Hand-over note: rack-carrying cart, after the site visit

The customer runs a parts warehouse and maintains its own machines. It wants an automated guided cart with a lifting turntable, plus a charging dock for each. The cart drives under a rack, lifts it, and turns beneath it while the rack keeps its heading. We expect 200 sets a year.

**Racks**
- 1200 mm square, up to 1000 kg. The centre of mass is up to 150 mm off the middle in any direction and 500 mm above the rack's underside.
- Underside 330 mm above the floor, with 1100 mm clear between the corner legs both ways.
- Four 25 mm locating holes on a 520 mm circle, on the rack's axes.
- A code label lies under each rack's middle and another on the floor below. The cart must read both while under the rack.

**Work**
- Carry racks at least 15 mm clear of the floor. Lift in 4 s and make a quarter turn in 4 s, with no limit on turns. The load must stay up if power fails.
- Travel at 1.1 m/s or more, and stop within 1.2 m from full speed on dry concrete.
- Run 8 hours on a charge, then recharge within 90 minutes from a 230 V, 10 A outlet, unattended.

**Site**
- Indoors, dusty, with level sealed concrete that has hollows up to 10 mm deep.
- People share the aisles, so ISO 3691-4 applies in both directions of travel.
- The dock bay is 800 mm wide, 350 mm deep and 700 mm high.
- The service hoist takes a cart of 400 kg.

**Upkeep**
- Their fitters want to change a worn drive wheel within an hour, using hand tools.
- A dead cart must be pushable out of the aisle, and a flat battery must be recoverable on the spot.

Our shop covers sheet metal, welding, machining, painting and assembly. Regular suppliers do castings, forgings, mouldings, extrusions, gears, heat treatment, springs, printed parts and electronics.

## Design

**Fitting and turning under the rack**

The 330 mm gap sets the height. I put the table's face at 300 mm. Its four conical pins add 17 mm, which leaves 13 mm to drive under. A 70 mm stroke raises the face to 370 mm, so the rack hangs 40 mm clear. The hollows ask for that: they can let a rack's corner sink by 18.6 mm, and a face at 290 mm with a stroke of 60 would leave it only 1.4. The pins taper from 23 to 11 mm and enter the 25 mm holes with up to 7 mm of misalignment.

The legs' inner corners stand 778 mm from the rack's middle. A rectangular cart of 1300 x 850 mm over its bumper would sweep about 790 mm and hit them. I cut the corners back at 30 degrees, which brings the sweep to about 710 mm. The wheel axle lies under the table's axis, so the cart spins beneath a rack that stays still.

I count 1360 kg loaded. For tipping and guiding I take the load 200 mm off centre fore and aft, beyond the 150 mm asked.

**Keeping the drive wheels on the floor**

Drive wheels fixed between four castors would hang free over a 10 mm hollow. Springs could press them down, but about 1600 N is wanted on each when loaded. That makes 3200 N, and the empty cart weighs only about 3500 N, so it would almost leave its castors.

I use two passive rockers instead. Each carries a drive wheel in front and a castor behind, 472 mm apart, on a pivot 290 mm behind the axle. With a centred load the drive wheels get 440/730 x 182/472 = 23% of it, whatever it weighs. Three degrees of swing follow a hollow of about 20 mm. The rockers are 20 mm S235 plate, laser-cut and bored after welding.

A start or stop at 0.6 m/s² needs 1360 x 0.6 / 2 x 0.1 = 41 N m per wheel. A 750 W servo motor of 2.4 N m on a 25:1 right-angle gearbox gives about 55 N m after losses, and 150 at peak. The gearbox stands 120 and 190. At 3000 rpm a 200 mm wheel would run at 1.26 m/s, and the drives hold it to 1.1. The gearbox's own taper roller bearings take 6.5 kN, well above the wheel's load.

The pivots are the rear tipping line. With the load 200 mm to the rear, about 1750 N m still holds the nose down. The front castors would lift at 2.1 m/s², and the stopping ramp is 0.6.

**Lifting around an open centre**

Both codes lie on the turning axis, so the middle must stay open. Four corner screws would allow that, but they must be tied together, and one that lags tilts the rack. I choose one hollow ball screw, 110 x 20 mm with an 80 mm bore. Two cameras stand on its axis, one looking down and one up through a smoked cap. Their leads run in a fixed tube, so no slip ring is needed.

Load, carriage and table weigh about 10.4 kN. At 150 mm off centre the guides take 1470 N m, or about 4 kN on each of eight bushes. Friction at 0.08 adds 2.6 kN. A 400 W motor through 16:1 and a 3:1 gear pair gives about 15 kN at 20 mm/s. The load turns the screw back with 33 N m, which is 0.7 N m at the motor, and its brake holds 2.

The nut carries only thrust, through a rubber cushion. Four ground 40 mm posts take the tipping moment. In a stop on the brakes alone, at about 1.2 m/s², with the load at 200 mm, 730 N m on a post gives 730,000 / 6280 = 116 MPa. The posts are pressed 48 mm deep, through sockets welded on the lift plate and into the plate itself. All four bores are finished in one set-up with the bearing's seat, which stands them square.

Turning the table through the lift nut would save a bearing, but every turn would change the height by 20 mm unless two motors stayed in step. I put a second crossed roller bearing and a separate gearmotor on the carriage. The rack's inertia is about 260 kg m². The drive's 250 N m brings it to 45 degrees a second in under a second. The pinion gearbox sees 83 N m of its 120. Screw and posts end close under the table, so a 10 mm aluminium ring between its gear and its plate makes room for the last 10 mm of stroke.

**Frame and covers at 200 a year**

Pressing or casting a frame this size needs large tools for few sets. Laser-cut S235 suits the volume: an 8 mm base plate with 4 mm folded girders and walls, welded, then drilled so that holes agree after distortion. The hoist's limit allows a steel frame. Skirt and band, the covers round the sides, are 2 mm sheet with rolled corners. The two large gears are hobbed 42CrMo4 and the wheel hubs are turned aluminium.

An apron on the table and a felt wiper close the 3 mm gap against dust. Two filtered fans cool the drives.

**Stopping and charging**

A laser scanner looks out at each end through a slot at the waist. Scanners, stop buttons and a bumper all round feed a safety controller, and the drives brake on a monitored ramp. They keep to 1.1 m/s and brake at 0.6 m/s², so the distance is 1.1² / 1.2 = 1.01 m.

At 190 W on average, 8 hours take 1520 Wh of the battery's 1843. The dock's 30 A returns that in about an hour, before the charge tapers. Two sprung brass contacts meet pads on the cart's rear. A coded switch stops the cart 7 to 9 mm into their 20 mm of travel, and only then can the pads become live. If it fails, the dock's stop block meets the bumper at 13 mm.

A service socket reaches the battery past both contactors, and a key switch asks for the wheel brakes to open.

Power leads run mainly along the left side and signals along the right, with slack at the rockers and carriage.

**Building it and getting back in**

The frame is welded, drilled and painted. Bogies, the complete lift, the electronics tray and the covers are built and wired on the bench, then lowered in. Skirt and band end in latching plugs.

For a drive wheel, the deck, band, waist strips, slot floors and skirt come off, then the guard. The eight hub screws are reached through a window in the girder, and the wheel lifts out without its gearbox. That is about 40 screws.

**Check against the brief**

- Rack fit: met on a level floor, with 13 mm over the pins and about 68 mm to the legs. Where the rack's legs stand in a 10 mm hollow, only 3 mm are left over the pins, and a cart that tilts in another can use them up. Shorter pins that still catch the holes have to be worked out, then tested.
- Carried 15 mm clear: 40 mm with everything level. An off-centre load tilts the table and a hollow tilts the cart, which lowers the rack's corners. With both front castors in a hollow, the rack's front sinks 10 x 890/730 = 12.2 mm, to 27.8. With both rockers in one while the cart turns, a rack corner, 849 mm from the middle, sinks 10 x (440 + 849)/730 = 17.7 mm, to 22.3. With all the wheels of one side in one, the middle sinks 5 mm and the corner above them, with the pivots 622 mm apart, 5 + 10 x 849/622 = 18.6 mm, to 21.4. That leaves 6.4 mm at the corner, or 0.4 degrees, for the table's own tilt. To be tested.
- 1000 kg at 150 mm off centre: met for tipping and lift force. With the load diagonally forward, I estimate nearly 500 kg on a front castor rated 500 while braking on a level floor, which leaves no margin. To be tested.
- Lift about 3.5 s, quarter turn about 3 s, endless turning, load held without power: met by calculation.
- Both codes readable under the rack: the lines of sight are open. Reading through the smoked cap is to be tested.
- Speed 1.1 m/s: met, as the drives' limit.
- Stop within 1.2 m: 1.01 m on the ramp, which leaves 0.19 m, or 0.17 s at full speed, for scanner and controls to react. To be tested. With the load 150 mm forward, the drive wheels keep roughly 2200 N. Dry concrete at 0.6 gives 1300 N and a slippery floor at 0.42 gives 920 N, against the 1360 x 0.6 = 816 N needed. From 1.26 m/s the stop would take 0.8 m/s² and 1090 N, and on the slippery floor the wheels would slide. The ramp lasts 1.1 / 0.6 = 1.83 s, so the main contactor drops after 2.1 s.
- Hollows of 10 mm: met under the drive wheels, with about 20, but missed at the front castors with a full load. Nothing levels these two, so one over a hollow can hang free. The other then carries 290/730 of the 1316 kg on the frame, about 520 kg against its rated 500, or 670 with the load diagonally forward, and the drive wheel on its side loses much of its load. Both need one cross beam, pivoted in the middle, with the electronics tray raised to let it through. That leaves 260 kg on each, or 364 with the load 150 mm forward, and evens out the braking load above; side tipping and grip have to be worked out.
- 8 hours: enough with a new battery if the shift averages 190 W, which is to be tested; 82% use leaves little for ageing, so a larger battery or a planned replacement has to be worked out.
- Recharge in 90 minutes: to be tested.
- Dock bay: met, at about 704 x 295 x 554 mm.
- Mass under 400 kg: met. The budget was 345 kg with the dock; the pieces add up nearer 365 for the cart alone.
- Wheel change within an hour: to be tested. The many cover screws are the weak spot.
- Pushing a dead cart and reviving a flat battery: to be tested where only the battery is flat. The brakes need power to open, so both jobs then take a hand charger at the service socket, and one comes with each set. Missed if a drive or controller fails, as the wheels then stay locked. The brakes need a sprung hand release: which motor offers one, and how it is pulled from outside, past the moving rockers and under a rack, has to be worked out.
- Dust and ISO 3691-4: to be tested.

**Hollows and locked brakes**

The model that follows lacks the front castors' cross beam, the brakes' hand release, the shorter pins and the hand charger. The first three hold up the cart's release.

design.py (build123d, millimetres) builds the pieces and their assembly, and ends with product, the parts list, where each made piece names the folder of its shop programs. Part 1 of 5:

FILE: design.py
"""Under-ride cart for 1000 kg with a lifting turntable, and its charging dock. The cart faces -y; its left is +x."""
import math
from functools import cache

from build123d import *


# ---------------------------------------------------------------- body
WIDTH, LENGTH = 800, 1250
CORNER_CUT, CORNER_ANGLE, CORNER_R = 90, 30, 40  # each corner is cut back along the side, at this angle to the end
COVER_T = 2
SKIRT_Z, WAIST_Z, BAND_Z, DECK_Z = 30, 159, 213, 297  # lower edges
DECK_T, DECK_INSET = 3, 8
RIM_T, RIM_W, RIM_EDGE_R = 5, 42, 4
WAIST_Y = 500  # the scanner slots are open beyond this
STRIP_T, STRIP_LIP, GROOVE_PITCH, GROOVE_DEPTH = 6, 6, 11, 2.5
STRIP_SCREW_Y, STRIP_SCREW_PITCH, STRIP_SINK = 478, 30, 3
BUMPER_Z, BUMPER_H, BUMPER_OUT, BUMPER_LEAD = 35, 14, 25, 8
VENT_Y, VENT_Z, VENT_PITCH, VENT_COUNT, VENT = -332, 104, 10, 10, (5, 40)
PANEL_Z = 247  # middle of lamps, recesses and display
RECESS_X, RECESS, RECESS_T, RECESS_SLANT = 130, (128, 40), 1.5, 33
DEEP_RECESS, SHALLOW_RECESS, BUTTON_HOLE = 22, 15, 16.2
DISPLAY, DISPLAY_CUT = (84, 52, 4), (78, 46)
LAMP, LAMP_END_R, LAMP_EDGE, LAMP_CUT, LAMP_BOARD, LAMP_SCREW_X = (120, 30, 8), 6, 1, (112, 22), (124, 30), 50
LABEL_Y, LABEL = 442, (80, 50)
SCANNER_Y, SCANNER, SCANNER_WINDOW, SCANNER_Z = 552, (80, 60), 90, 100
SLOT_SCREW, SCANNER_HOOD = (70, 40), (62, 52, 45)
SLOT_BACK_T, SLOT_BACK_SCREW, SLOT_PLAY = 3, (375, 169), 0.3
LEDGE_W, LEDGE_EAR, DRIVER_SLOT = 20, 18, 10
SCANNER_FOOT, SCANNER_STAND, SCANNER_CLAMP_X, SCANNER_JACK_Y = 22, (40, 76, 31), 62, 24  # stand: leg, toe and half width
SCANNER_SOCKET, SCANNER_PLUG = (12, 20, 10), (15, 45)  # M12; socket: outward, up, length
STOP_HEAD, STOP_RISE, STOP_TRAVEL, STOP_DEEP, BUTTON_D, BUTTON_DEEP = (30, 12), 27, 4, 34, 16, 33
AXIS_Y = -16  # table axis and wheel axle
TABLE_D, TABLE_GAP, TABLE_T, SKIN_T = 650, 3, 15, 3
SKIN_OPENING, SKIN_HOLE, TABLE_BOLT_R, OUTER_HOLE_R = 250, 15, 135, 225
TABLE_SINK, TABLE_SCREW_FREE = (17, 8.5), 12  # the washers' seats under the skin; the screws' free length in the gear
TABLE_SPACER = (286, 10)  # between gear and table, which so clears the posts and the screw
PIN_R, PIN_D, PIN_TIP, PIN_H, PIN_LAND, PIN_SPIGOT = 260, 23, 11, 17, 5, (12, 10)
APRON_T, APRON_H, APRON_GAP, APRON_SCREWS = 2, 72, 0.4, (4, 356, 10)  # gap in degrees; first and last angle, count
WIPER, WIPER_PRESS = (10, 3), 0.3
CAP_D, CAP_FLANGE, CAP_SEAT, CAP_SCREW_R, CAP_SINK = 182, (218, 4), (220, 9), 98, (12, 1.5)
BOARD_T = 1.6

# ---------------------------------------------------------------- frame
BASE_Z, BASE_T, WALL_T, BRACKET_T, PLATE_T = 25, 8, 4, 3, 5
BULKHEAD_Y, BULKHEAD_TOP, BULKHEAD_DIP, BULKHEAD_EAR = 286, 272, 216, (200, 350)
GIRDER_FLANGE, GIRDER_TABS = 36, (215, 490)
RIB_X, RIB_T, RIB_H, WEB_X = 170, 6, 50, 186
CASTOR_X, CASTOR_Y, CASTOR_WELL, CASTOR_H, CASTOR_BOLTS = 288, 456, 182, 110, (45, 35)
CASTOR_WHEEL, CASTOR_TRAIL, CASTOR_PLATE, CASTOR_AXLE, CASTOR_WINDOW = 80, 40, (110, 90, 8), 16, 168  # the castors swing through windows in the end walls
SHELF_Y, SHELF_T, SHELF_TAP, SHELF_TONGUE = 372, 10, (60, 476), 12
BOGIE_WINDOW_X, BOGIE_WINDOW_W, BOGIE_WINDOW_Z, BOGIE_COVER_X, BOGIE_COVER_Z = 299, 146, 152, 190, 160
PORT, PORT_X, UPRIGHT_PORT = (100, 26), 255, (-170, 102)  # cable ports
BULKHEAD_PORTS, REAR_BULKHEAD_PORTS = (170, 206), (206, 242)  # their heights
FAN, FAN_BORE, FAN_PITCH, FAN_Z, FAN_SCREW, FAN_WINDOW, FAN_PLATE_TOP = (60, 25), 57, 50, 110, (4.8, 13, 9.3), 62, 146
FILTER, FILTER_GAP = (80, 125, 8), 6  # the mat is squeezed by a quarter
DUCT_Z, AIR_HOLE, AIR_HOLE_Y = 83, (44, 22), -332
TAB, TAB_X, TAB_DOWEL, SKIRT_POST_D = (40, 26, 6), 170, 15, 16
RIM_SCREW = (372, 340)
CAMERA_HOLE = 56

# ---------------------------------------------------------------- bogies
# On each side a rocker carries the drive wheel and the rear castor, and the frame rides on its pivot and on the front castors.
# The pivots are the rear tipping line, 290 behind the table's axis. 1000 kg, 200 off centre to the rear and 500 above the raised table,
# leave 1750 N m that keep the nose down: the front castors would lift at 2.1 m/s2, and the brakes give 1.2.
# The drive wheels bear a quarter of the weight with any payload: 1600 N each with 1000 kg.
WHEEL_D, WHEEL_W, WHEEL_X, TREAD_T = 200, 50, 350, 8
ROCKER_X, ROCKER_T, ROCKER_SWING = 301, 20, 3  # inner face; degrees each way, which follows a hollow or hump of 20, and ends before the cart's tail could touch the floor
ROCKER_HEAD, ROCKER_BELLY, CASTOR_PAD_T = 96, 53, 15  # square round the axle; below the axle, under the pivot
CASTOR_PAD_FORK, CASTOR_PAD_PLAY, ROCKER_BEVEL = (64, 40), 0.6, 13  # width and reach; the slot's play round the rocker; weld groove at the slot's end
ROCKER_SLOPE, ROCKER_KNEE, ROCKER_SHOULDER, ROCKER_WINDOW = (130, 230), 374, 406, (150, 150, 44)  # behind the axle; window: middle, length, height
PIVOT_X, PIVOT_Y, PIVOT_Z, PIVOT_D = 311, 290, 75, 25  # in the line of the wheel's and the castor's loads; behind the axle
BOSS_D, BOSS_SEAT, BOSS_L, PIVOT_BUSH = 46, 40, 60, (28, 21.5, 35)  # bush: outside, length, flange
PIN_HEAD, PIN_GROOVE = (32, 4), (23.9, 1.3)  # DIN 471
BLOCK, BLOCK_FLOOR, BLOCK_GAP, BLOCK_BOLTS, BLOCK_TAP = (104, 70, 66), 8, 63.4, (42, 22), 22
STOP_RING, STOP_RING_X, STOP_RING_Y = (28, 12, 10), 304, (-158, 62)  # from the pivot
FLANGE_D, FLANGE_BOLT_R, FLANGE_OUT = 63, 25, 33  # the wheel gearbox's output, ISO 9409-1-50
HUB_RELIEF, HUB_WEB, HUB_POCKET, HUB_BORE = (120, 5), 14, 164, 30
GUARD, GUARD_X, GUARD_TOP, GUARD_SCREW_Y = (64, 214, 60), 355, 220, 120  # guard: width, length, cut corners
WHEEL_RATIO = 25

# ---------------------------------------------------------------- gearmotors
BOX, BOX_INPUT_X = 80, 62  # right-angle planetary gearboxes: the bevel stage, and the motor's flange from the output's axis
BOX_PILOT, BOX_BOLT_R, SHAFT_D, SHAFT_L, SHAFT_STEP, KEY_W, KEYWAY_TOP = 60, 35, 20, 35, 5, 6, 12.8  # key DIN 6885
SHAFT_CAP = (25, 7)
TABLE_BOX = dict(flange=BOX, length=130, pilot=BOX_PILOT, nose=4, circle=2 * BOX_BOLT_R, screw=6, neck=25, carrier=50)
WHEEL_BOX = dict(flange=90, length=120, pilot=80, nose=22, circle=100, screw=8, neck=FLANGE_D, carrier=68)
BIG_MOTOR = dict(frame=80, length=165, pilot=70, circle=90, screw=6, shaft=19)  # 750 W
SMALL_MOTOR = dict(frame=60, length=140, pilot=50, circle=70, screw=5, shaft=14)  # 400 W
MOTOR_FLANGE_T, MOTOR_SHAFT_L, MOTOR_SOCKETS, SOCKET_H = 8, 30, (52, 16), 12  # sockets from the rear end: power, encoder

# ---------------------------------------------------------------- lift and turn
STROKE, OVERRUN, LEAD, LIFT_RATIO, TURN_RATIO = 70, 2, 20, 16, 80
MODULE, GEAR_TEETH, PINION_TEETH, BACKLASH = 2.5, 117, 39, 0.1
GEAR_H, GEAR_FACE, GEAR_BOSS, GEAR_PILOT_H, TABLE_GEAR_BORE = 25, 22, 212, 5, 144
PINION_FACE, PINION_HUB, PINION_POCKET = 22, (40, 16), (28, 7.5)
RING_BORE, RING_OD, RING_H, RING_PITCH, RING_INNER_R, RING_OUTER_R, RING_SINK = 160, 295, 35, 227.5, 92, 135, 10.8  # crossed roller bearing
RING_SEAT, RING_RELIEF = 3, 236
LIFT_PLATE, LIFT_BOLTS, LIFT_SINK, LIFT_DOWEL, DOWEL_HOLE, DOWEL_SLOT = (324, 504, 20), (140, 240), 8, (80, 240), 8.02, 12
CARRIAGE, CARRIAGE_Z, CARRIAGE_WEB, CARRIAGE_NOTCH = (344, 324, 20), 195, 8, (-68, 46, 152)
# The guides take the payload's tipping moment: 1000 kg, 200 off centre, in a brake stop put 730 N m and 115 MPa in each post, and 8 kN on each bush.
# Each post is pressed 48 deep into its socket and the lift plate; that moment shifts the fit's 64 MPa by 30, so the foot never opens.
GUIDE, GUIDE_D, GUIDE_PLAY, GUIDE_TOP, GUIDE_BUSH, BUSH_PLAY = (132, 122), 40, 0.05, 278, (44, 26, 53), 0.04  # a fitted bush's bore is 0 to 0.085 over its size
POST_SOCKET, POST_BEVEL, POST_SEAT, POST_VENT, POST_PRESS = (56, 30), 4, 18, 30, 0.05
SLEEVE_D, SLEEVE_L, SLEEVE_SPIGOT = 56, 106, (54, 9)
SCREW_D, SCREW_BORE, SCREW_FLANGE, SCREW_SPIGOT, SCREW_BOLT_R = 110, 80, (156, 12), 90, 68
NUT_D, NUT_L, NUT_FLANGE, NUT_BOLT_R, CUSHION_T, CUSHION_HOLE = 140, 70, (176, 15), 79, 8, 8.5
NUT_FLOAT, NUT_BOLT_HOLE = 2, 9.8  # the carriage floats round the nut and its shoulder screws while the posts give
COLLAR, COLLAR_BOLT_R, BUFFER_T, THRUST_T = (134, 8), 47.5, 4, 2
BRACKET, BRACKET_GAP, BRACKET_TOP, BRACKET_BOLTS = (172, 80), 120, 12, (74, 22)
LIFT_BOX_Z, TURN_BOX_Z = 130, 227  # the gearboxes' output faces
HOME, HOME_PIN, SENSOR_GAP = (-158, -45), (10, 16), 2
FLAG_X, FLAG_Y, FLAG_Z, FLAG_W, FINGER_H = 70, 172, 186, 32, 10
LIMIT_X, LIMIT_Y, LIMIT_OUT, SENSOR_L = 106, 193, 4, 75  # each switch stands a little beyond its end of the stroke, as the finger's edge trips it
CAMERA_Z, CAMERA_LEG_X, CAMERA_FOOT_X, CAMERA_EAR_X, CAMERA_EAR_T = 120, 29, 50, 22, 3
CAMERA_TUBE, CHANNEL = (76, 2, 110), (24, 16)

# ---------------------------------------------------------------- electrics
BATTERY, BATTERY_Y, BATTERY_HANDLE, STRAP_SCREW_X = (320, 164, 180), 401, (120, 46, 8), 176
STRAP_W, STRAP_FOAM, STRAP_GAP, STRAP_PLAY = 40, (280, 6), 4, 0.3  # the foam is squeezed by a third
TRAY_Y, TRAY_W, TROUGH_X, WING_X, TRAY_SCREWS = -396, 192, 175, 355, (25, 87)
DRIVE_X = dict(left=150, turn=105, lift=-105, right=-150)
SERVO_DRIVE, CONVERTER, SAFETY, BUSBAR = (36, 140, 100), (50, 120, 40), (45, 110, 100), (28, 110, 40)
CONVERTER_X, SAFETY_X = 50, -50
COMPUTER, COMPUTER_AT = (110, 130, 50), (276, -376)
CONTROL_BOARD, CONTROL_AT, CONTROL_HOLES, STANDOFF_H = (140, 140), (-275, -374), (65, 65), 12
FUSE_BLOCK, CONTACTOR, POWER_PLATE, POWER_BOLTS = (44, 80, 36), (46, 56, 60), (140, 188), (60, 80)
FUSE_Y, MAIN_Y, CHARGE_Y = 330, 392, 452
CHOPPER, CHOPPER_AT = (60, 100, 45), (300, -196)
UNIT_EAR, EAR_T = 14, 3.5  # the boxed units have a foot at each end
PAD, PAD_SCREW_X, PAD_CARRIER, PAD_WINDOW, PAD_FIXINGS = (60, 20, 8), 18, (112, 76, 11), (76, 68), (48, 26)
PAD_SEAT, PAD_BOSS, LUG = 2, (14, 10), (11, 2, 20.5, 6.8)  # lug: palm's width and thickness, reach, barrel
SERVICE_X, SOCKET_D, SOCKET_DEEP = 170, 22, 32  # service socket on the left of the rear skirt, brake release on the right
DOCK_SWITCH, DOCK_SWITCH_AT = (18, 14, 46), (110, 63)  # thread, length outside and inside the skirt's face
CONNECTOR, CONNECTOR_FLANGE, CONNECTOR_NOSE, CONNECTOR_SCREW_X, WAY_PITCH = (80, 22, 26), (104, 26, 6), (72, 16, 16), 46, 10  # socket and plug each reach 26 from the wall's face
CONNECTOR_LATCH, BAND_CONNECTOR, SKIRT_CONNECTOR = (8, 6), (-210, 250), (175, 108)  # latch: depth and width

# ---------------------------------------------------------------- charger
DOCK, DOCK_CUT, DOCK_R, DOCK_T = (600, 552), (80, 56), 13.5, 1.5
DOCK_Z, DOOR_Y, DOOR_T, DOOR_INSET, DOOR_EDGE, DOCK_BACK_Y, BEVEL_ANGLE = 278, 1022, 10, 17, 3, 1245, 30
LIGHT_BAR, LIGHT_Z, LIGHT_FLANGE, LIGHT_SCREW_X = (176, 16), 148, (204, 28, 4), 95  # heights here are from the charger's middle
HANDLE, HANDLE_CUT, HANDLE_GRIP, HANDLE_LIP, HANDLE_Z, INLET_Z = (110, 60, 4), (98, 48), (82, 30, 24), 5, 89, -124
INLET_CUT, INLET_SCREW, INLET_PINS = (27.5, 20), 20, {"live": (7, -2), "neutral": (-7, -2), "earth": (0, 2)}  # IEC 60320 C14
CHEVRON, CHEVRON_PITCH, CHEVRON_COUNT, CHEVRON_Z = (30, 7, 4), (34, 8), (5, 6), 171  # span, rise, slot height
CONTACT_Z, CONTACT_PITCH, CONTACT_TRAVEL = 107, 40, 20  # above the floor
HOUSING, HOUSING_FLANGE_T, CONTACT_PLATE, CONTACT_BOSS, CONTACT_BOLTS = (130, 92, 26), 8, (124, 86, 10), (56, 25, 14), (50, 32)
TONGUE, TONGUE_OUT, TONGUE_FLANGE = (28, 14), 20, (36, 20, 4)
CONTACT_SPRING, CONTACT_COILS, CONTACT_FREE, HOUSING_NOSE = (16, 1.4, 44), 10, 62, (44, 68, 26)  # 19 to 41 N
STEM_M, STEM_PITCH, STEM_L, STEM_STUD, STEM_AF, STEM_DEPTH, STEM_HOLE = 6, 1, 60, 10, 10, 12, 12.5
# Counted from the contacts' first touch, the dock switch stops the cart after 7 to 9 mm, and the bumper meets the dock stop after 13; the contacts bottom at 20.
DOCK_STOP, DOCK_STOP_Z, DOCK_STOP_SCREW, ACTUATOR = (44, 36), (26, 56, 75), (12, 41), (18, 4)  # width and reach; foot, root and nose above the floor
FOOT_X, FOOT_L, FOOT_TIP, FOOT_RIDGE, FOOT_ANCHOR = 352, 176, 10, 16, (334, 76)
FOOT_SCREW, FOOT_SCREW_Y = 48, 55  # along the lower corner cut from its top
DOOR_SCREWS = [(x, y) for x in (-250, 250) for y in (-180, 0, 180)]
RAIL, BACK_SCREW_X = (400, 22, 4), (-180, 0, 180)
SHELL_STUD_Z, STUD = -70, (4, 12, 0.8)  # earth; thread, length, flange
MODULE_BOX, MODULE_AT, MODULE_BOLTS = (300, 180, 70), (0, 60), (125, 65)
BREAKER, BREAKER_AT, DOCK_FAN_AT, EARTH_AT = (36, 80, 66), (-190, -130), (170, -150), (-250, -60)

# ---------------------------------------------------------------- sizes that follow
FLOOR = BASE_Z + BASE_T
RIM_Z = DECK_Z - RIM_T
GIRDER_X = WIDTH / 2 - STRIP_T  # outer face
INSIDE_X, INSIDE_Y = GIRDER_X - WALL_T, WAIST_Y - WALL_T
SHELF_Z = CASTOR_H + SHELF_T
FAN_PLATE_W = SHELF_Y - BULKHEAD_Y - WALL_T
FAN_X, FAN_Y = INSIDE_X - FILTER_GAP - BRACKET_T, SHELF_Y - FAN_PLATE_W / 2  # the middle of a fan's inlet
STRIP_Z, SLOT_Z = (WAIST_Z + BAND_Z) / 2, WAIST_Z - COVER_T  # the slot floors lie on the skirt's edge
AXLE_Z = WHEEL_D / 2
ROCKER_MID, ROCKER_OUT = ROCKER_X + ROCKER_T / 2, ROCKER_X + ROCKER_T
HUB_X, HUB_D = WHEEL_X - WHEEL_W / 2, WHEEL_D - 2 * TREAD_T
HUB_SEAT = ROCKER_X + FLANGE_OUT - HUB_X
BAY_L, BAY_Y = INSIDE_Y - BULKHEAD_Y - WALL_T, (INSIDE_Y + BULKHEAD_Y + WALL_T) / 2  # between a bulkhead and an end wall
CENTRES = MODULE * (GEAR_TEETH + PINION_TEETH) / 2
LIFT_TOP, CARRIAGE_TOP = FLOOR + LIFT_PLATE[2], CARRIAGE_Z + CARRIAGE[2]
LOWER_RING_Z, UPPER_RING_Z = LIFT_TOP - RING_SEAT, CARRIAGE_TOP - RING_SEAT
CAMERA_FOOT_Z = LOWER_RING_Z - 2
SCREW_Z = LOWER_RING_Z + RING_H + GEAR_H
NUT_Z = CARRIAGE_Z - CUSHION_T  # its flange's upper face
NUT_TOP = SCREW_Z + SCREW_FLANGE[1] + BUFFER_T + THRUST_T + OVERRUN + NUT_L
SCREW_TOP = NUT_TOP + BUFFER_T + THRUST_T + STROKE + OVERRUN
BUFFER_Z = (SCREW_Z + SCREW_FLANGE[1], NUT_TOP)  # on the screw's flange and on the nut
POST_Z, POST_D = LIFT_TOP - POST_SEAT, GUIDE_D - GUIDE_PLAY
POST_BORE = round(POST_D - POST_PRESS, 2)
LIMIT_Z = (FLAG_Z - LIMIT_OUT, FLAG_Z + STROKE + LIMIT_OUT)
TABLE_Z = DECK_Z - TABLE_T
LIFT_BRACKET_H, TURN_BRACKET_H = LIFT_BOX_Z - LIFT_TOP, TURN_BOX_Z + BRACKET_TOP - CARRIAGE_TOP
PINION_H = PINION_FACE + PINION_HUB[1]
TROUGH_Z, WING_Z = FLOOR + PLATE_T, SHELF_Z + PLATE_T
BEVEL_L = DOOR_INSET / math.cos(math.radians(BEVEL_ANGLE))
SHELL_Y = DOOR_Y + DOOR_T + round(BEVEL_L * math.sin(math.radians(BEVEL_ANGLE)) + DOCK_T * math.cos(math.radians(BEVEL_ANGLE)), 2)
SHELL_L, DOCK_MID_Y = DOCK_BACK_Y - SHELL_Y, (DOCK_BACK_Y + SHELL_Y) / 2
BACK_SCREW_Z = DOCK[1] / 2 - DOCK_T - RAIL[1] + 8
PITCH = {3: 0.5, 4: 0.7, 5: 0.8, 6: 1, 8: 1.25, 10: 1.5, 12: 1.75}  # ISO metric coarse
CLEAR = {3: 3.4, 4: 4.5, 5: 5.5, 6: 6.6, 8: 9, 10: 11, 12: 12.5}  # clearance holes
LEAD_IN = 0.5
EDGE_BREAK = 0.3  # on the cut edges of covers and plates that a hand meets, before they are coated
SUNK = 2.24  # ISO 10642 head over thread diameter
LOW, HIGH = (Align.CENTER, Align.CENTER, Align.MIN), (Align.CENTER, Align.CENTER, Align.MAX)
SIDES, ENDS = (1, -1), (-1, 1)  # left, right; front, rear
UP, DOWN = (0, 0, 1), (0, 0, -1)


def corners(x, y, about=(0, 0)):
    return [(about[0] + sx * x, about[1] + sy * y) for sx in SIDES for sy in ENDS]


def circle_of(r, count, start=0):
    return [(r * math.cos(math.radians(start + 360 * k / count)), r * math.sin(math.radians(start + 360 * k / count))) for k in range(count)]


def level(points, z):
    return [(x, y, z) for x, y in points]


def at(x, y, z, way=UP, across=None):
    """A place whose z points along way and whose x points along across."""
    return Location(Plane((x, y, z), across or ((0, 1, 0) if abs(way[0]) > 0.99 else (1, 0, 0)), way))


# ---------------------------------------------------------------- hole patterns
DECK_FINGERS = corners(248, 248, (0, AXIS_Y))
DECK_SCREWS = corners(375, 512) + corners(375, 170) + corners(170, 601) + DECK_FINGERS
RIM_SCREWS = corners(*RIM_SCREW)
STRIP_SCREWS = corners(STRIP_SCREW_Y, STRIP_SCREW_PITCH / 2, (0, STRIP_Z))
FAN_SCREWS = corners(FAN_PITCH / 2, FAN_PITCH / 2)
SLOT_BACK_SCREWS = [(side * SLOT_BACK_SCREW[0], SLOT_BACK_SCREW[1]) for side in SIDES]
CONNECTOR_SCREWS = [(side * CONNECTOR_SCREW_X, 0) for side in SIDES]
CASTORS = corners(CASTOR_X, CASTOR_Y)
FRONT_CASTORS, REAR_CASTORS = CASTORS[::2], CASTORS[1::2]
SHELF_TAPS = [(side * SHELF_TAP[0], SHELF_TAP[1] - CASTOR_Y) for side in SIDES]
TAB_DOWELS = corners(TAB_X, LENGTH / 2 - COVER_T - TAB_DOWEL)
SKIRT_POSTS = corners(SLOT_SCREW[0], SCANNER_Y + SLOT_SCREW[1])
BLOCK_SCREWS = [p for side in SIDES for p in corners(*BLOCK_BOLTS, (side * PIVOT_X, AXIS_Y + PIVOT_Y))]
STOP_RINGS = [(side * STOP_RING_X, AXIS_Y + PIVOT_Y + y) for side in SIDES for y in STOP_RING_Y]
GUARD_SCREWS = corners(GUARD_X, GUARD_SCREW_Y, (0, AXIS_Y))
LIFT_SCREWS = corners(*LIFT_BOLTS, (0, AXIS_Y))
LIFT_DOWELS = [(LIFT_DOWEL[0], end * LIFT_DOWEL[1]) for end in ENDS]
TROUGH_SCREWS = corners(*TRAY_SCREWS, (0, TRAY_Y))
WING_SCREWS = [(x - dx, y - dy) for x, y in FRONT_CASTORS for dx, dy in SHELF_TAPS]
POWER_SCREWS = corners(*POWER_BOLTS)
STRAP_SCREWS = [(side * STRAP_SCREW_X, BATTERY_Y) for side in SIDES]
SCANNER_FEET, SCANNER_JACKS, SCANNER_CLAMPS = corners(SCANNER_FOOT, SCANNER_FOOT), corners(SCANNER_CLAMP_X, SCANNER_JACK_Y), corners(SCANNER_CLAMP_X, SCANNER_Y)
BOX_SCREWS = circle_of(BOX_BOLT_R, 4, 45)
WHEEL_BOX_SCREWS, HUB_SCREWS = circle_of(WHEEL_BOX["circle"] / 2, 4, 45), circle_of(FLANGE_BOLT_R, 8)
OUTER_RING_SCREWS, INNER_RING_SCREWS = circle_of(RING_OUTER_R, 12, 15), circle_of(RING_INNER_R, 12, 15)
SCREW_SCREWS, NUT_SCREWS, COLLAR_SCREWS = circle_of(SCREW_BOLT_R, 6), circle_of(NUT_BOLT_R, 4, 45), circle_of(COLLAR_BOLT_R, 6)
TABLE_SCREWS, OUTER_HOLES, PINS, CAP_SCREWS = circle_of(TABLE_BOLT_R, 8), circle_of(OUTER_HOLE_R, 8), circle_of(PIN_R, 4), circle_of(CAP_SCREW_R, 8)
EYE_POINTS = OUTER_HOLES[1::2]
GUIDES = corners(*GUIDE)
LIFT_BRACKET_SCREWS, TURN_BRACKET_SCREWS = corners(*BRACKET_BOLTS, (0, CENTRES)), corners(*BRACKET_BOLTS, (0, -CENTRES))
CAMERA_FOOT_SCREWS = [(side * CAMERA_FOOT_X, 0) for side in SIDES]
LIMIT_SCREWS = [(LIMIT_X + 16, LIMIT_Y + 18), (LIMIT_X + 16, LIMIT_Y + 36)]
FLAG_SCREWS = [(FLAG_X + side * FLAG_W / 4, CARRIAGE[1] / 2 - 14) for side in SIDES]
PAD_SCREWS = corners(PAD_SCREW_X, CONTACT_PITCH / 2)
CONTACT_SCREWS = corners(*CONTACT_BOLTS)
DOCK_STOP_SCREWS = [(DOCK_SWITCH_AT[0] + side * DOCK_STOP_SCREW[0], DOCK_STOP_SCREW[1] - DOCK_Z) for side in SIDES]
BACK_SCREWS = [(x, end * BACK_SCREW_Z) for x in BACK_SCREW_X for end in ENDS]
MODULE_SCREWS = corners(*MODULE_BOLTS, MODULE_AT)
DOCK_FAN_SCREWS = corners(FAN_PITCH / 2, FAN_PITCH / 2, DOCK_FAN_AT)


def round_the_apron(r, z):
    """Places of the apron's screws, z outward."""
    first, last, count = APRON_SCREWS
    return [at(r * x, r * y, z, (x, y, 0), UP) for k in range(count) for x, y in circle_of(1, 1, first + (last - first) * k / (count - 1))]


def ears(size, x, y, turned=False):
    """The two screws of a boxed unit that stands at x, y."""
    reach = size[1] / 2 + UNIT_EAR / 2
    return [(x + end * reach, y) if turned else (x, y + end * reach) for end in ENDS]


TRAY_UNIT_SCREWS = level([p for x in DRIVE_X.values() for p in ears(SERVO_DRIVE, x, TRAY_Y)] + ears(CONVERTER, CONVERTER_X, TRAY_Y) + ears(SAFETY, SAFETY_X, TRAY_Y) + ears(BUSBAR, 0, TRAY_Y), TROUGH_Z) + level(ears(COMPUTER, *COMPUTER_AT, True), WING_Z)
POWER_UNIT_SCREWS = ears(FUSE_BLOCK, 0, FUSE_Y - BAY_Y, True) + ears(CONTACTOR, 0, MAIN_Y - BAY_Y, True) + ears(CONTACTOR, 0, CHARGE_Y - BAY_Y, True)
CONTROL_SCREWS = corners(*CONTROL_HOLES, CONTROL_AT)
CHOPPER_SCREWS, BREAKER_SCREWS = ears(CHOPPER, *CHOPPER_AT, True), ears(BREAKER, *BREAKER_AT)
# plugs on the control board, in two rows
CONTROL_PLUGS = {name: (x, y) for y, names in ((58, ("supply", "lamp 1", "lamp 2", "lamp 3", "lamp 4", "fan 1", "fan 2", "charge")), (-58, ("computer", "drives", "battery", "display", "low", "high", "home", "power")))
                 for x, name in zip(range(-52, 54, 15), names)}
LAMP_PLUG_X, LIGHT_PLUG_X, KEY_TERMINALS = 38, 80, circle_of(4, 4)
# sockets on top of the boxed units
DRIVE_PLUGS = {"motor": (0, 60), "encoder": (0, 40), "bus out": (0, 20), "bus in": (0, 0), "stop out": (0, -20), "stop in": (0, -40), "supply": (0, -60), "speed": (12, -30), "release": (12, 30)}
BUSBAR_PLUGS = {"plus": (0, 48), "minus": (0, 33), "chopper": (0, 18), "converter": (0, 5), "turn": (0, -9), "lift": (0, -21), "left": (0, -33), "right": (0, -45)}
CONVERTER_PLUGS = {"plus": (14, 48), "minus": (14, 10), "computer": (14, -10), "board": (-14, 30), "safety": (-14, -10)}
SAFETY_PLUGS = {name: (x, y) for x, names in ((15, ("main contactor", "charge contactor", "left release", "supply", "left speed", "left drives")),
                                              (0, ("dock switch", "key", "bumper", "rear scanner", "computer", "front scanner")),
                                              (-15, ("rear stop", "reset", "right release", "charge request", "right speed", "right drives", "front stop"))) for y, name in zip(range(45, -46, -15), names)}
CHOPPER_PLUGS = {"supply": (0, 36)}
COMPUTER_PLUGS = {name: (x, y) for x, names in ((40, ("aerial", "rear scanner", "upper camera", "lower camera")), (-40, ("supply", "board", "front scanner", "safety"))) for y, name in zip(range(45, -46, -25), names)}
FUSE_PLUGS = {"in": (0, 28), "out": (0, -28), "charge": (0, -8), "converter": (0, 10), "service": (14, 1)}
CONTACTOR_PLUGS = {"in": (0, -16), "out": (0, 16), "coil": (16, 0)}
BATTERY_PLUGS = {"plus": (120, -56), "minus": (120, 56), "signal": (-120, -56), "switch": (-145, -56), "charge minus": (145, 56), "service minus": (145, 36)}
# the ways of the three cover connectors, in their order
FRONT_WAYS = ("lamp 1", "battery switch", "power", "display", "stop", "lamp 3")
REAR_WAYS = ("lamp 4", "reset", "aerial", "stop", "lamp 2")
SKIRT_WAYS = ("bumper", "dock switch", "pad minus", "service minus", "service plus", "pad plus", "key")
BREAKER_PLUGS = {"in": (0, -28), "out": (0, 28)}
MODULE_PLUGS = {"live": (-135, -30), "neutral": (-135, -50), "earth": (-135, -70), "plus": (-20, -75), "minus": (20, -75), "light": (80, 0), "fan": (135, -70)}


# ================================================================ shapes that many pieces share
def body_outline(inset=0):
    """The cart's plan."""
    side, end = WIDTH / 2, LENGTH / 2
    cut_x = CORNER_CUT / math.tan(math.radians(CORNER_ANGLE))
    with BuildSketch() as plan:
        Polygon(*octagon(side, end, cut_x, CORNER_CUT, inset), align=None)
        fillet(plan.vertices(), CORNER_R - inset)
    return plan.sketch


def octagon(x, y, cut_x, cut_y, inset=0):
    """Corners of a rectangle 2x by 2y with its corners cut, moved in by inset, anticlockwise."""
    slant = math.atan2(cut_y, cut_x)
    low, high = (x - inset, y - cut_y - inset * math.tan(math.pi / 4 - slant / 2)), (x - cut_x - inset * math.tan(slant / 2), y - inset)
    half = [low, high, (-high[0], high[1]), (-low[0], low[1])]
    return half + [(-a, -b) for a, b in half]


def dock_outline(inset=0, radius=None):
    """The charger, seen from the front."""
    with BuildSketch() as face:
        Polygon(*octagon(DOCK[0] / 2, DOCK[1] / 2, *DOCK_CUT, inset), align=None)
        fillet(face.vertices(), radius or DOCK_R - inset)
    return face.sketch


def folded(plane, t, *line):
    """Section of sheet t thick about a centre line, bent at an inner radius of t."""
    line = [Vector(*p) for p in line]
    ways = [(b - a).normalized() for a, b in zip(line, line[1:])]
    left, right, bends = [], [], []
    for p, a, b in zip(line, ways[:1] + ways, ways + ways[-1:]):
        shift = Vector(-(a + b).Y, (a + b).X) * (t / 2 / (1 + a.dot(b)))
        left.append(p + shift)
        right.append(p - shift)
        if turn := round(a.cross(b).Z, 6):
            bends += [(p + shift, t if turn > 0 else 2 * t), (p - shift, 2 * t if turn > 0 else t)]
    with BuildSketch(plane) as section:
        Polygon(*right, *left[::-1], align=None)
        for corner, radius in bends:
            fillet(section.vertices().sort_by_distance(corner)[0], radius)
    return section.sketch


def flange(a, b, t, angle, tip):
    """A flange bent up at a radius of t from the edge a to b, on its right; tip: the far corners of its flat part, as (past the bend's end, length)."""
    a, b = Vector(*a), Vector(*b)
    half, turn = (b - a).length / 2, math.radians(angle)
    with BuildPart() as part:
        with BuildSketch(Plane.XZ):
            Rectangle(2 * half, t, align=(Align.CENTER, Align.MIN))
        revolve(axis=Axis((0, 0, 2 * t), (1, 0, 0)), revolution_arc=angle)
        with BuildSketch(Plane((0, 2 * t * math.sin(turn), 2 * t * (1 - math.cos(turn))), (1, 0, 0), (0, -math.sin(turn), math.cos(turn)))):
            Polygon((-half, 0), (half, 0), *[(half + past, length) for past, length in tip[0]], *[(-half - past, length) for past, length in tip[1][::-1]], align=None)
        extrude(amount=t)
    return part.part.moved(Location(Plane((a + b) / 2, a - b, UP)))


def half_section(*points):
    """Half section of a turned piece: (radius, z) or (radius, z, chamfer), anticlockwise."""
    with BuildSketch(Plane.XZ) as section:
        Polygon(*[p[:2] for p in points], align=None)
        for r, z, size in (p for p in points if len(p) == 3):
            chamfer(section.vertices().sort_by_distance((r, z))[0], size)
    return section.sketch


def mouths(part, diameters, *levels, axis=Axis.Z):
    """The edges where bores of these diameters open at these places along the axis."""
    return [edge for edge in part.edges().filter_by(GeomType.CIRCLE) if round(2 * edge.radius, 2) in diameters and round(edge.arc_center.dot(axis.direction), 2) in levels]


def toothed(teeth):
    """Involute spur teeth of 20 degrees, one centred on x."""
    pitch, pressure = MODULE * teeth / 2, math.radians(20)
    tip, root, base, blend = pitch + MODULE, pitch - 1.25 * MODULE, pitch * math.cos(pressure), 0.2 * MODULE
    involute = lambda angle: math.tan(angle) - angle
    half = lambda r: (math.pi * MODULE / 4 - BACKLASH / 2) / pitch + involute(pressure) - involute(math.acos(base / r))
    spot = lambda r, angle: (r * math.cos(angle), r * math.sin(angle))
    low, step = root + blend, 2 * math.pi / teeth
    foot = half(low) + 0.9 * blend / root
    with BuildLine() as tooth:
        for way in (-1, 1):
            ThreePointArc(*[spot(r, way * half(r)) for r in (low, pitch, tip)])
            Line(spot(low, way * half(low)), spot(root, way * foot))
        Line(spot(tip, -half(tip)), spot(tip, half(tip)))
        Line(spot(root, foot), spot(root, step - foot))
    return Face(Wire([edge.rotate(Axis.Z, 360 * k / teeth) for k in range(teeth) for edge in tooth.edges()]))


def keyed_bore(plane):
    with BuildSketch(plane) as bore:
        Circle(SHAFT_D / 2)
        Rectangle(KEYWAY_TOP, KEY_W, align=(Align.MIN, Align.CENTER))
    return bore.sketch


def barbs(x, panel, width):
    """Two snap barbs on a body 2x wide, that catch behind a panel."""
    with BuildPart() as part:
        with BuildSketch(Plane.XZ):
            Polygon((x - 1, -panel), (x - 1, -panel - 6), (x + 0.8, -panel), align=None)
            mirror(about=Plane.YZ)
        extrude(amount=width / 2, both=True)
    return part.part


# ================================================================ frame: laser-cut steel, MIG-welded, drilled after welding
def make_base_plate():
    with BuildPart() as part:
        with BuildSketch():
            add(body_outline(COVER_T + 2))
            with Locations(*CASTORS):
                Circle(CASTOR_WELL / 2, mode=Mode.SUBTRACT)
            with Locations(*[(side * (WHEEL_X + 3), AXIS_Y) for side in SIDES]):
                RectangleRounded(WHEEL_W + 18, WHEEL_D - 16, 8, mode=Mode.SUBTRACT)  # with room to draw the wheel off its flange
            with Locations((0, AXIS_Y)):
                for d, spots in ((CAMERA_HOLE + 8, [(0, 0)]), (7.98, LIFT_DOWELS)):
                    with Locations(*spots):
                        Circle(d / 2, mode=Mode.SUBTRACT)
            for d, spots in ((8, LIFT_SCREWS), (6, TROUGH_SCREWS + STRAP_SCREWS + GUARD_SCREWS + SCANNER_CLAMPS), (5.98, TAB_DOWELS), (4, CHOPPER_SCREWS)):
                with Locations(*spots):
                    Circle(d / 2, mode=Mode.SUBTRACT)
        extrude(amount=BASE_T)
        for d, spots in ((6, SKIRT_POSTS), (8, BLOCK_SCREWS)):
            with Locations(*[at(x, y, 0, DOWN) for x, y in spots]):
                CounterSinkHole(CLEAR[d] / 2, SUNK * d / 2, counter_sink_angle=90)
    return part.part


def make_side_girder():
    """Outer face on x = 0; its top is folded in to carry the band, except over the wheel."""
    mid, top = -WALL_T / 2, RIM_Z - WALL_T / 2
    with BuildPart() as part:
        extrude(folded(Plane.XZ, WALL_T, (mid, FLOOR), (mid, top), (-GIRDER_FLANGE, top)), amount=WAIST_Y, both=True)
        with BuildSketch(Plane.YZ):
            with Locations((0, RIM_Z - 2 * WALL_T)):
                Rectangle(2 * GIRDER_TABS[0], 20, align=(Align.CENTER, Align.MIN))
            with Locations(*[(end * WAIST_Y, RIM_Z - 2 * WALL_T) for end in ENDS]):
                Rectangle(2 * (WAIST_Y - GIRDER_TABS[1]), 20, align=(Align.CENTER, Align.MIN))
            with Locations((0, AXLE_Z + 10)):
                RectangleRounded(170, 100, 20)  # the wheel's screws are reached here
            with Locations(*[(end * FAN_Y, FAN_Z) for end in ENDS]):
                RectangleRounded(FAN_WINDOW, FAN_WINDOW, 3)  # lets the air in, and a driver to the fan's screws
            with Locations(*STRIP_SCREWS):
                Circle(4 / 2)
        extrude(amount=-GIRDER_FLANGE, mode=Mode.SUBTRACT)
        with Locations(*[(RIM_SCREW[0] - GIRDER_X, end * RIM_SCREW[1], RIM_Z) for end in ENDS]):
            Hole(4 / 2, WALL_T)
    return part.part


def ports(*heights):
    return [(side * PORT_X, z) for side in SIDES for z in heights]


def bulkhead(heights, *windows):
    """Low in the middle, where the table's apron comes down; its ears catch the deck when it is leant on. windows: (x, z, size, radius), on both sides."""
    inner, outer = BULKHEAD_EAR
    half = [(INSIDE_X, FLOOR), (INSIDE_X, BULKHEAD_TOP), (outer, BULKHEAD_TOP), (outer, DECK_Z - 0.5), (inner, DECK_Z - 0.5), (inner, BULKHEAD_DIP)]
    with BuildPart() as part:
        with BuildSketch():
            Polygon(*half, *[(-x, z) for x, z in half[::-1]], align=None)
            with Locations(*ports(*heights)):
                SlotOverall(*PORT, mode=Mode.SUBTRACT)
            for x, z, size, radius in windows:
                with Locations((-x, z), (x, z)):
                    RectangleRounded(*size, radius, mode=Mode.SUBTRACT)
        extrude(amount=WALL_T)
    return part.part


def make_bulkhead():
    """Shuts the electronics off from the wheels and the lift."""
    return bulkhead(BULKHEAD_PORTS)


def make_rear_bulkhead():
    """The rockers reach through it to their castors."""
    return bulkhead(REAR_BULKHEAD_PORTS, (85, 125, (130, 110), 25), (BOGIE_WINDOW_X, FLOOR, (BOGIE_WINDOW_W, 2 * (BOGIE_WINDOW_Z - FLOOR)), 10))


def end_wall(window_top, *connectors):
    """Closes the body behind a scanner slot; its outer face is z = 0. connectors: (x, height, turn)."""
    with BuildPart() as part:
        with BuildSketch():
            with Locations((0, FLOOR)):
                Rectangle(2 * INSIDE_X, RIM_Z - FLOOR, align=(Align.CENTER, Align.MIN))
            with Locations((-CASTOR_X, window_top), (CASTOR_X, window_top)):
                Rectangle(CASTOR_WINDOW, window_top, align=(Align.CENTER, Align.MAX), mode=Mode.SUBTRACT)
            with Locations(*SLOT_BACK_SCREWS):
                Circle(4 / 2, mode=Mode.SUBTRACT)
        extrude(amount=-WALL_T)
        with Locations(*[Location((x, z, 0), (0, 0, turn)) for x, z, turn in connectors]):
            Box(CONNECTOR[0] + 0.6, CONNECTOR[1] + 0.6, WALL_T, align=HIGH, mode=Mode.SUBTRACT)
            with Locations(*CONNECTOR_SCREWS):
                CounterSinkHole(CLEAR[4] / 2, SUNK * 4 / 2, counter_sink_angle=90)
    return part.part


def make_end_wall():
    """It stands on the castor shelves' tongues."""
    with BuildPart() as part:
        add(end_wall(SHELF_Z, (*BAND_CONNECTOR, 0)))
        with BuildSketch():
            with Locations((0, 105)):
                RectangleRounded(300, 80, 20)  # the drives' cooling air leaves here, and the scanner's leads come in
        extrude(amount=-WALL_T, mode=Mode.SUBTRACT)
    return part.part


def make_rear_wall():
    """Seen from behind, so x points to the cart's right."""
    with BuildPart() as part:
        add(end_wall(BOGIE_WINDOW_Z, (-BAND_CONNECTOR[0], BAND_CONNECTOR[1], 0), (-SKIRT_CONNECTOR[0], SKIRT_CONNECTOR[1], 90)))
        with BuildSketch():
            with Locations((-UPRIGHT_PORT[0], UPRIGHT_PORT[1])):
                SlotOverall(*PORT, rotation=90)  # the scanner's leads pass between the battery and a bogie cover
        extrude(amount=-WALL_T, mode=Mode.SUBTRACT)
    return part.part


def make_floor_rib():
    with BuildPart() as part:
        with BuildSketch():
            Rectangle(2 * BULKHEAD_Y, RIB_H, align=(Align.CENTER, Align.MIN))
        extrude(amount=RIB_T / 2, both=True)
    return part.part


def make_castor_web():
    """x toward the rear, where it steps down under the air duct."""
    step = BAY_Y - SHELF_Y - COVER_T
    with BuildPart() as part:
        with BuildSketch():
            Rectangle(BAY_L, CASTOR_H - FLOOR, align=(Align.CENTER, Align.MIN))
            with Locations((step, DUCT_Z - FLOOR)):
                Rectangle(BAY_L, CASTOR_H, align=(Align.MIN, Align.MIN), mode=Mode.SUBTRACT)
        extrude(amount=WALL_T / 2, both=True)
    return part.part


def make_air_duct():
    """Leads a fan's air past the castor well into the drives' trough; bulkhead and tray are its other two sides."""
    t, upright = COVER_T, -SHELF_Y - COVER_T / 2
    with BuildPart() as part:
        extrude(folded(Plane.YZ, t, (upright, CASTOR_H), (upright, DUCT_Z + t / 2), (-BULKHEAD_Y - WALL_T, DUCT_Z + t / 2)), amount=(FAN_X - FAN[1] - TROUGH_X - PLATE_T) / 2 - 1, both=True)
    return part.part


def make_fan_plate():
    """Carries a fan on z = 0; between it and the girder is the pocket of the filter mat."""
    with BuildPart() as part:
        with BuildSketch():
            with Locations((0, FLOOR - FAN_Z)):
                Rectangle(FAN_PLATE_W, FAN_PLATE_TOP - FLOOR, align=(Align.CENTER, Align.MIN))
            Circle(FAN_BORE / 2 - 2, mode=Mode.SUBTRACT)
        extrude(amount=-BRACKET_T)
        with Locations(*[at(x, y, -BRACKET_T, DOWN) for x, y in FAN_SCREWS]):
            CounterSinkHole(CLEAR[5] / 2, FAN_SCREW[2] / 2, counter_sink_angle=90)
    return part.part


def make_bogie_cover():
    """Housing over a rear castor, which carries the power plate on the left."""
    leg, roof = BOGIE_COVER_X + WALL_T / 2, BOGIE_COVER_Z - WALL_T / 2
    with BuildPart() as part:
        extrude(folded(Plane.XZ, WALL_T, (leg, FLOOR), (leg, roof), (INSIDE_X, roof)), amount=BAY_L / 2, both=True)
        with Locations(*corners(*POWER_BOLTS, (CASTOR_X, 0))):
            Hole(5 / 2)
    return part.part


def make_castor_shelf():
    """About the castor's swivel axis; its tongue reaches through the end wall."""
    with BuildPart() as part:
        with BuildSketch():
            with Locations((0, SHELF_Y - CASTOR_Y)):
                Rectangle(INSIDE_X - WEB_X, INSIDE_Y - SHELF_Y, align=(Align.CENTER, Align.MIN))
                Rectangle(CASTOR_WINDOW - 1, INSIDE_Y - SHELF_Y + SHELF_TONGUE, align=(Align.CENTER, Align.MIN))
            with Locations(*SHELF_TAPS):
                Circle(5 / 2, mode=Mode.SUBTRACT)
            with Locations(*corners(*CASTOR_BOLTS)):
                Circle(8 / 2, mode=Mode.SUBTRACT)
        extrude(amount=SHELF_T)
    return part.part


# ================================================================ covers
def cover_wall(bottom, top, front):
    """The long front or the short rear length of a cover's wall; the two are butt-welded and ground flush."""
    with BuildPart() as part:
        with BuildSketch(Plane.XY.offset(bottom)):
            add(body_outline())
            add(body_outline(COVER_T), mode=Mode.SUBTRACT)
            split(bisect_by=Plane.XZ.offset(-WAIST_Y), keep=Keep.TOP if front else Keep.BOTTOM)
        extrude(amount=top - bottom, dir=UP)
    return part.part


def make_skirt_front():
    with BuildPart() as part:
        add(cover_wall(SKIRT_Z, WAIST_Z, True))
        with Locations((0, -WAIST_Y, SLOT_Z)):
            Box(WIDTH, LENGTH, COVER_T, align=(Align.CENTER, Align.MAX, Align.MIN), mode=Mode.SUBTRACT)  # the slot floor lies here
        with BuildSketch(Plane.YZ):
            with Locations((VENT_Y, VENT_Z)):
                with GridLocations(VENT_PITCH, 0, VENT_COUNT, 1):
                    Rectangle(*VENT)
        extrude(amount=WIDTH, both=True, mode=Mode.SUBTRACT)
    return part.part

def make_skirt_rear():
    with BuildPart() as part:
        add(cover_wall(SKIRT_Z, SLOT_Z, False))
        with BuildSketch(Plane.XZ):
            with Locations((0, CONTACT_Z)):
                RectangleRounded(*PAD_WINDOW, 4)  # charging pads
                with Locations(*corners(*PAD_FIXINGS)):
                    Circle(CLEAR[4] / 2)
            for x, d in ((SERVICE_X, SOCKET_D + 0.3), (-SERVICE_X, BUTTON_HOLE)):  # service socket and brake release
                with Locations((x, CONTACT_Z)):
                    Circle(d / 2)
            with Locations(DOCK_SWITCH_AT):
                Circle(DOCK_SWITCH[0] / 2 + 0.15)
            with Locations((-TAB_X / 2, BUMPER_Z + BUMPER_H / 2)):
                Circle(BUMPER_LEAD / 2)  # the bumper's lead
        extrude(amount=-LENGTH, mode=Mode.SUBTRACT)
    return part.part


def slot_outline(inset, gap=1):
    """Plan of the rear scanner slot, about the scanner's axis; gap: to the end wall."""
    with BuildSketch() as plan:
        add(body_outline(inset))
        split(bisect_by=Plane.XZ.offset(-WAIST_Y - gap), keep=Keep.BOTTOM)
    return plan.sketch.moved(Location((0, -SCANNER_Y)))


def make_slot_floor():
    """A lid on two screws. It slides out past the scanner, and lays open its levelling screws and plugs, and the skirt's plug."""
    with BuildPart() as part:
        with BuildSketch():
            add(slot_outline(0))
            with Locations((0, SCANNER_WINDOW / 2)):
                RectangleRounded(SCANNER_WINDOW, 2 * SCANNER_WINDOW, 5, align=(Align.CENTER, Align.MAX), mode=Mode.SUBTRACT)
            with Locations(*[(side * SLOT_SCREW[0], SLOT_SCREW[1]) for side in SIDES]):
                Circle(CLEAR[6] / 2, mode=Mode.SUBTRACT)
        extrude(amount=COVER_T)
    return part.part


def make_skirt_ledge():
    """Stiffens the skirt's end under the slot floor; its ears lie on the skirt posts."""
    with BuildPart() as part:
        with BuildSketch():
            add(slot_outline(COVER_T, SLOT_BACK_T + 1))
            add(slot_outline(COVER_T + LEDGE_W), mode=Mode.SUBTRACT)
            with Locations(*[(side * SLOT_SCREW[0], SLOT_SCREW[1]) for side in SIDES]):
                Circle(LEDGE_EAR / 2)
                Rectangle(LEDGE_EAR, LEDGE_W, align=(Align.CENTER, Align.MIN))
                Circle(CLEAR[6] / 2, mode=Mode.SUBTRACT)
        extrude(amount=COVER_T, dir=UP)
    return part.part


def make_slot_back():
    """The black plate at the back of a scanner slot; the slot floor's inner edge slides in under it."""
    with BuildPart() as part:
        with BuildSketch():
            with Locations((0, STRIP_Z)):
                Rectangle(2 * GIRDER_X, BAND_Z - WAIST_Z - 2 * SLOT_PLAY)
        extrude(amount=SLOT_BACK_T)
        with Locations(*level(SLOT_BACK_SCREWS, SLOT_BACK_T)):
            CounterSinkHole(4.8 / 2, SUNK * 4 / 2, counter_sink_angle=90)
    return part.part


def make_slot_ceiling():
    with BuildPart() as part:
        with BuildSketch():
            add(slot_outline(COVER_T))
            with Locations((-SCANNER_CLAMP_X, 0), (SCANNER_CLAMP_X, 0)):
                SlotCenterToCenter(2 * SCANNER_JACK_Y, DRIVER_SLOT, rotation=90, mode=Mode.SUBTRACT)  # a straight driver levels the scanner through these
        extrude(amount=COVER_T, dir=UP)
    return part.part


def make_skirt_tab():  # drops over a dowel in the base plate
    with BuildPart() as part:
        with BuildSketch():
            with Locations((0, TAB_DOWEL)):
                Rectangle(*TAB[:2], align=(Align.CENTER, Align.MAX))
            Circle(CLEAR[6] / 2, mode=Mode.SUBTRACT)
        extrude(amount=TAB[2])
    return part.part


def make_skirt_post():  # the skirt is screwed down on it from above
    length = SLOT_Z - COVER_T - FLOOR
    with BuildPart() as part:
        Cylinder(SKIRT_POST_D / 2, length, align=LOW)
        Cylinder(6 / 2, 17, align=LOW, mode=Mode.SUBTRACT)
        with Locations((0, 0, length)):
            Hole(5 / 2, 13)
    return part.part


def make_filter_mat():
    """Open-cell foam that stands in its pocket before a fan; with the deck off, it is drawn out by its upper end."""
    with BuildPart() as part:
        Box(FILTER[0], FILTER[1], FILTER[2], align=(Align.CENTER, Align.MIN, Align.MIN))
    return part.part


def lamp_place(side, end):
    """The middle of a cut corner's flat, z outward."""
    turn = math.radians(CORNER_ANGLE)
    along = (CORNER_CUT / math.sin(turn) + CORNER_R * (math.tan(math.pi / 4 - turn / 2) - math.tan(turn / 2))) / 2
    return at(side * (WIDTH / 2 - along * math.cos(turn)), end * (LENGTH / 2 - CORNER_CUT + along * math.sin(turn)), PANEL_Z,
              (side * math.sin(turn), end * math.cos(turn), 0), (-end * math.cos(turn), side * math.sin(turn), 0))


def panel_place(end, x=0, depth=0):
    """On the band's end face, z outward, x to the right of someone who faces it."""
    return at(-end * x, end * (LENGTH / 2 - depth), PANEL_Z, (0, end, 0), (-end, 0, 0))


def band(end):
    with BuildPart() as part:
        add(cover_wall(BAND_Z, RIM_Z, end < 0))
        with BuildSketch(Plane(panel_place(end))):
            Rectangle(*DISPLAY_CUT)
            with Locations((-RECESS_X, 0), (RECESS_X, 0)):
                Rectangle(*RECESS)
        with BuildSketch(*[Plane(lamp_place(side, end)) for side in SIDES]):
            RectangleRounded(*LAMP_CUT, 3)
        extrude(amount=-COVER_T - 1, mode=Mode.SUBTRACT)
    return part.part


def make_band_front():
    return band(-1)


def make_band_rear():
    return band(1)


def make_band_rim():
    """The band's rounded top edge, with the bars and fingers that carry the deck."""
    with BuildPart() as part:
        with BuildSketch():
            add(body_outline())
            with BuildSketch(mode=Mode.SUBTRACT):
                Polygon(*octagon(WIDTH / 2, LENGTH / 2, CORNER_CUT / math.tan(math.radians(CORNER_ANGLE)), CORNER_CUT, RIM_W), align=None)
                with Locations(*[(0, end * (WAIST_Y - WALL_T / 2)) for end in ENDS]):
                    Rectangle(WIDTH, 24, mode=Mode.SUBTRACT)
            for x, y in DECK_FINGERS:
                SlotCenterPoint(((x + math.copysign(WIDTH / 2 - RIM_W, x)) / 2, y), (x, y), 26)
            with Locations(*DECK_SCREWS):
                Circle(4 / 2, mode=Mode.SUBTRACT)
        extrude(amount=RIM_T)
        fillet(part.faces().sort_by(Axis.Z)[-1].outer_wire().edges(), RIM_EDGE_R)
        with Locations(*level(RIM_SCREWS, RIM_T)):
            CounterSinkHole(4.8 / 2, SUNK * 4 / 2, counter_sink_angle=90)
    return part.part


def recess(depth):
    """A folded tray behind the band: its back on z = 0, its ends slanted."""
    t, slant = RECESS_T, math.radians(RECESS_SLANT)
    rise, angle = depth - COVER_T, 90 - RECESS_SLANT
    x = RECESS[0] / 2 - rise * math.tan(slant) - t * math.tan(math.radians(angle / 2))
    y, relief = RECESS[1] / 2 - t, 0.8
    length = (rise - t * (1 - math.cos(math.radians(angle)))) / math.cos(slant)
    splay = RECESS[0] / 2 - x + relief - 0.4
    with BuildPart() as part:
        with BuildSketch():
            Rectangle(2 * x, 2 * y)
            Circle(BUTTON_HOLE / 2, mode=Mode.SUBTRACT)
        extrude(amount=t)
        for s in SIDES:
            add(flange((s * (x - relief), s * y), (-s * (x - relief), s * y), t, 90, [[(splay, rise - t)]] * 2))
            add(flange((s * x, -s * (y - relief)), (s * x, s * (y - relief)), t, angle, [[(t + relief - 0.4, 4), (t + relief - 0.4, length)]] * 2))
    return part.part


def make_deep_recess():
    return recess(DEEP_RECESS)


def make_shallow_recess():
    return recess(SHALLOW_RECESS)


def make_waist_strip():
    """A ribbed aluminium profile; its lips stand behind skirt and band."""
    half, lip = (BAND_Z - WAIST_Z) / 2, STRIP_T - COVER_T - 0.2
    with BuildPart() as part:
        with BuildSketch(Plane.XZ):
            Rectangle(STRIP_T, 2 * half, align=(Align.MIN, Align.CENTER))
            Rectangle(lip, 2 * (half + STRIP_LIP), align=(Align.MIN, Align.CENTER))
            with Locations((STRIP_T, 0)):
                with GridLocations(0, GROOVE_PITCH, 1, 4):
                    Polygon((0, -3.5), (0, 3.5), (-GROOVE_DEPTH, 1), (-GROOVE_DEPTH, -1), align=None, mode=Mode.SUBTRACT)
        extrude(amount=WAIST_Y, both=True)
        with Locations(*[at(STRIP_T, y, z - STRIP_Z, (1, 0, 0)) for y, z in STRIP_SCREWS]):
            CounterBoreHole(CLEAR[4] / 2, 5, STRIP_SINK, STRIP_T)
    return part.part
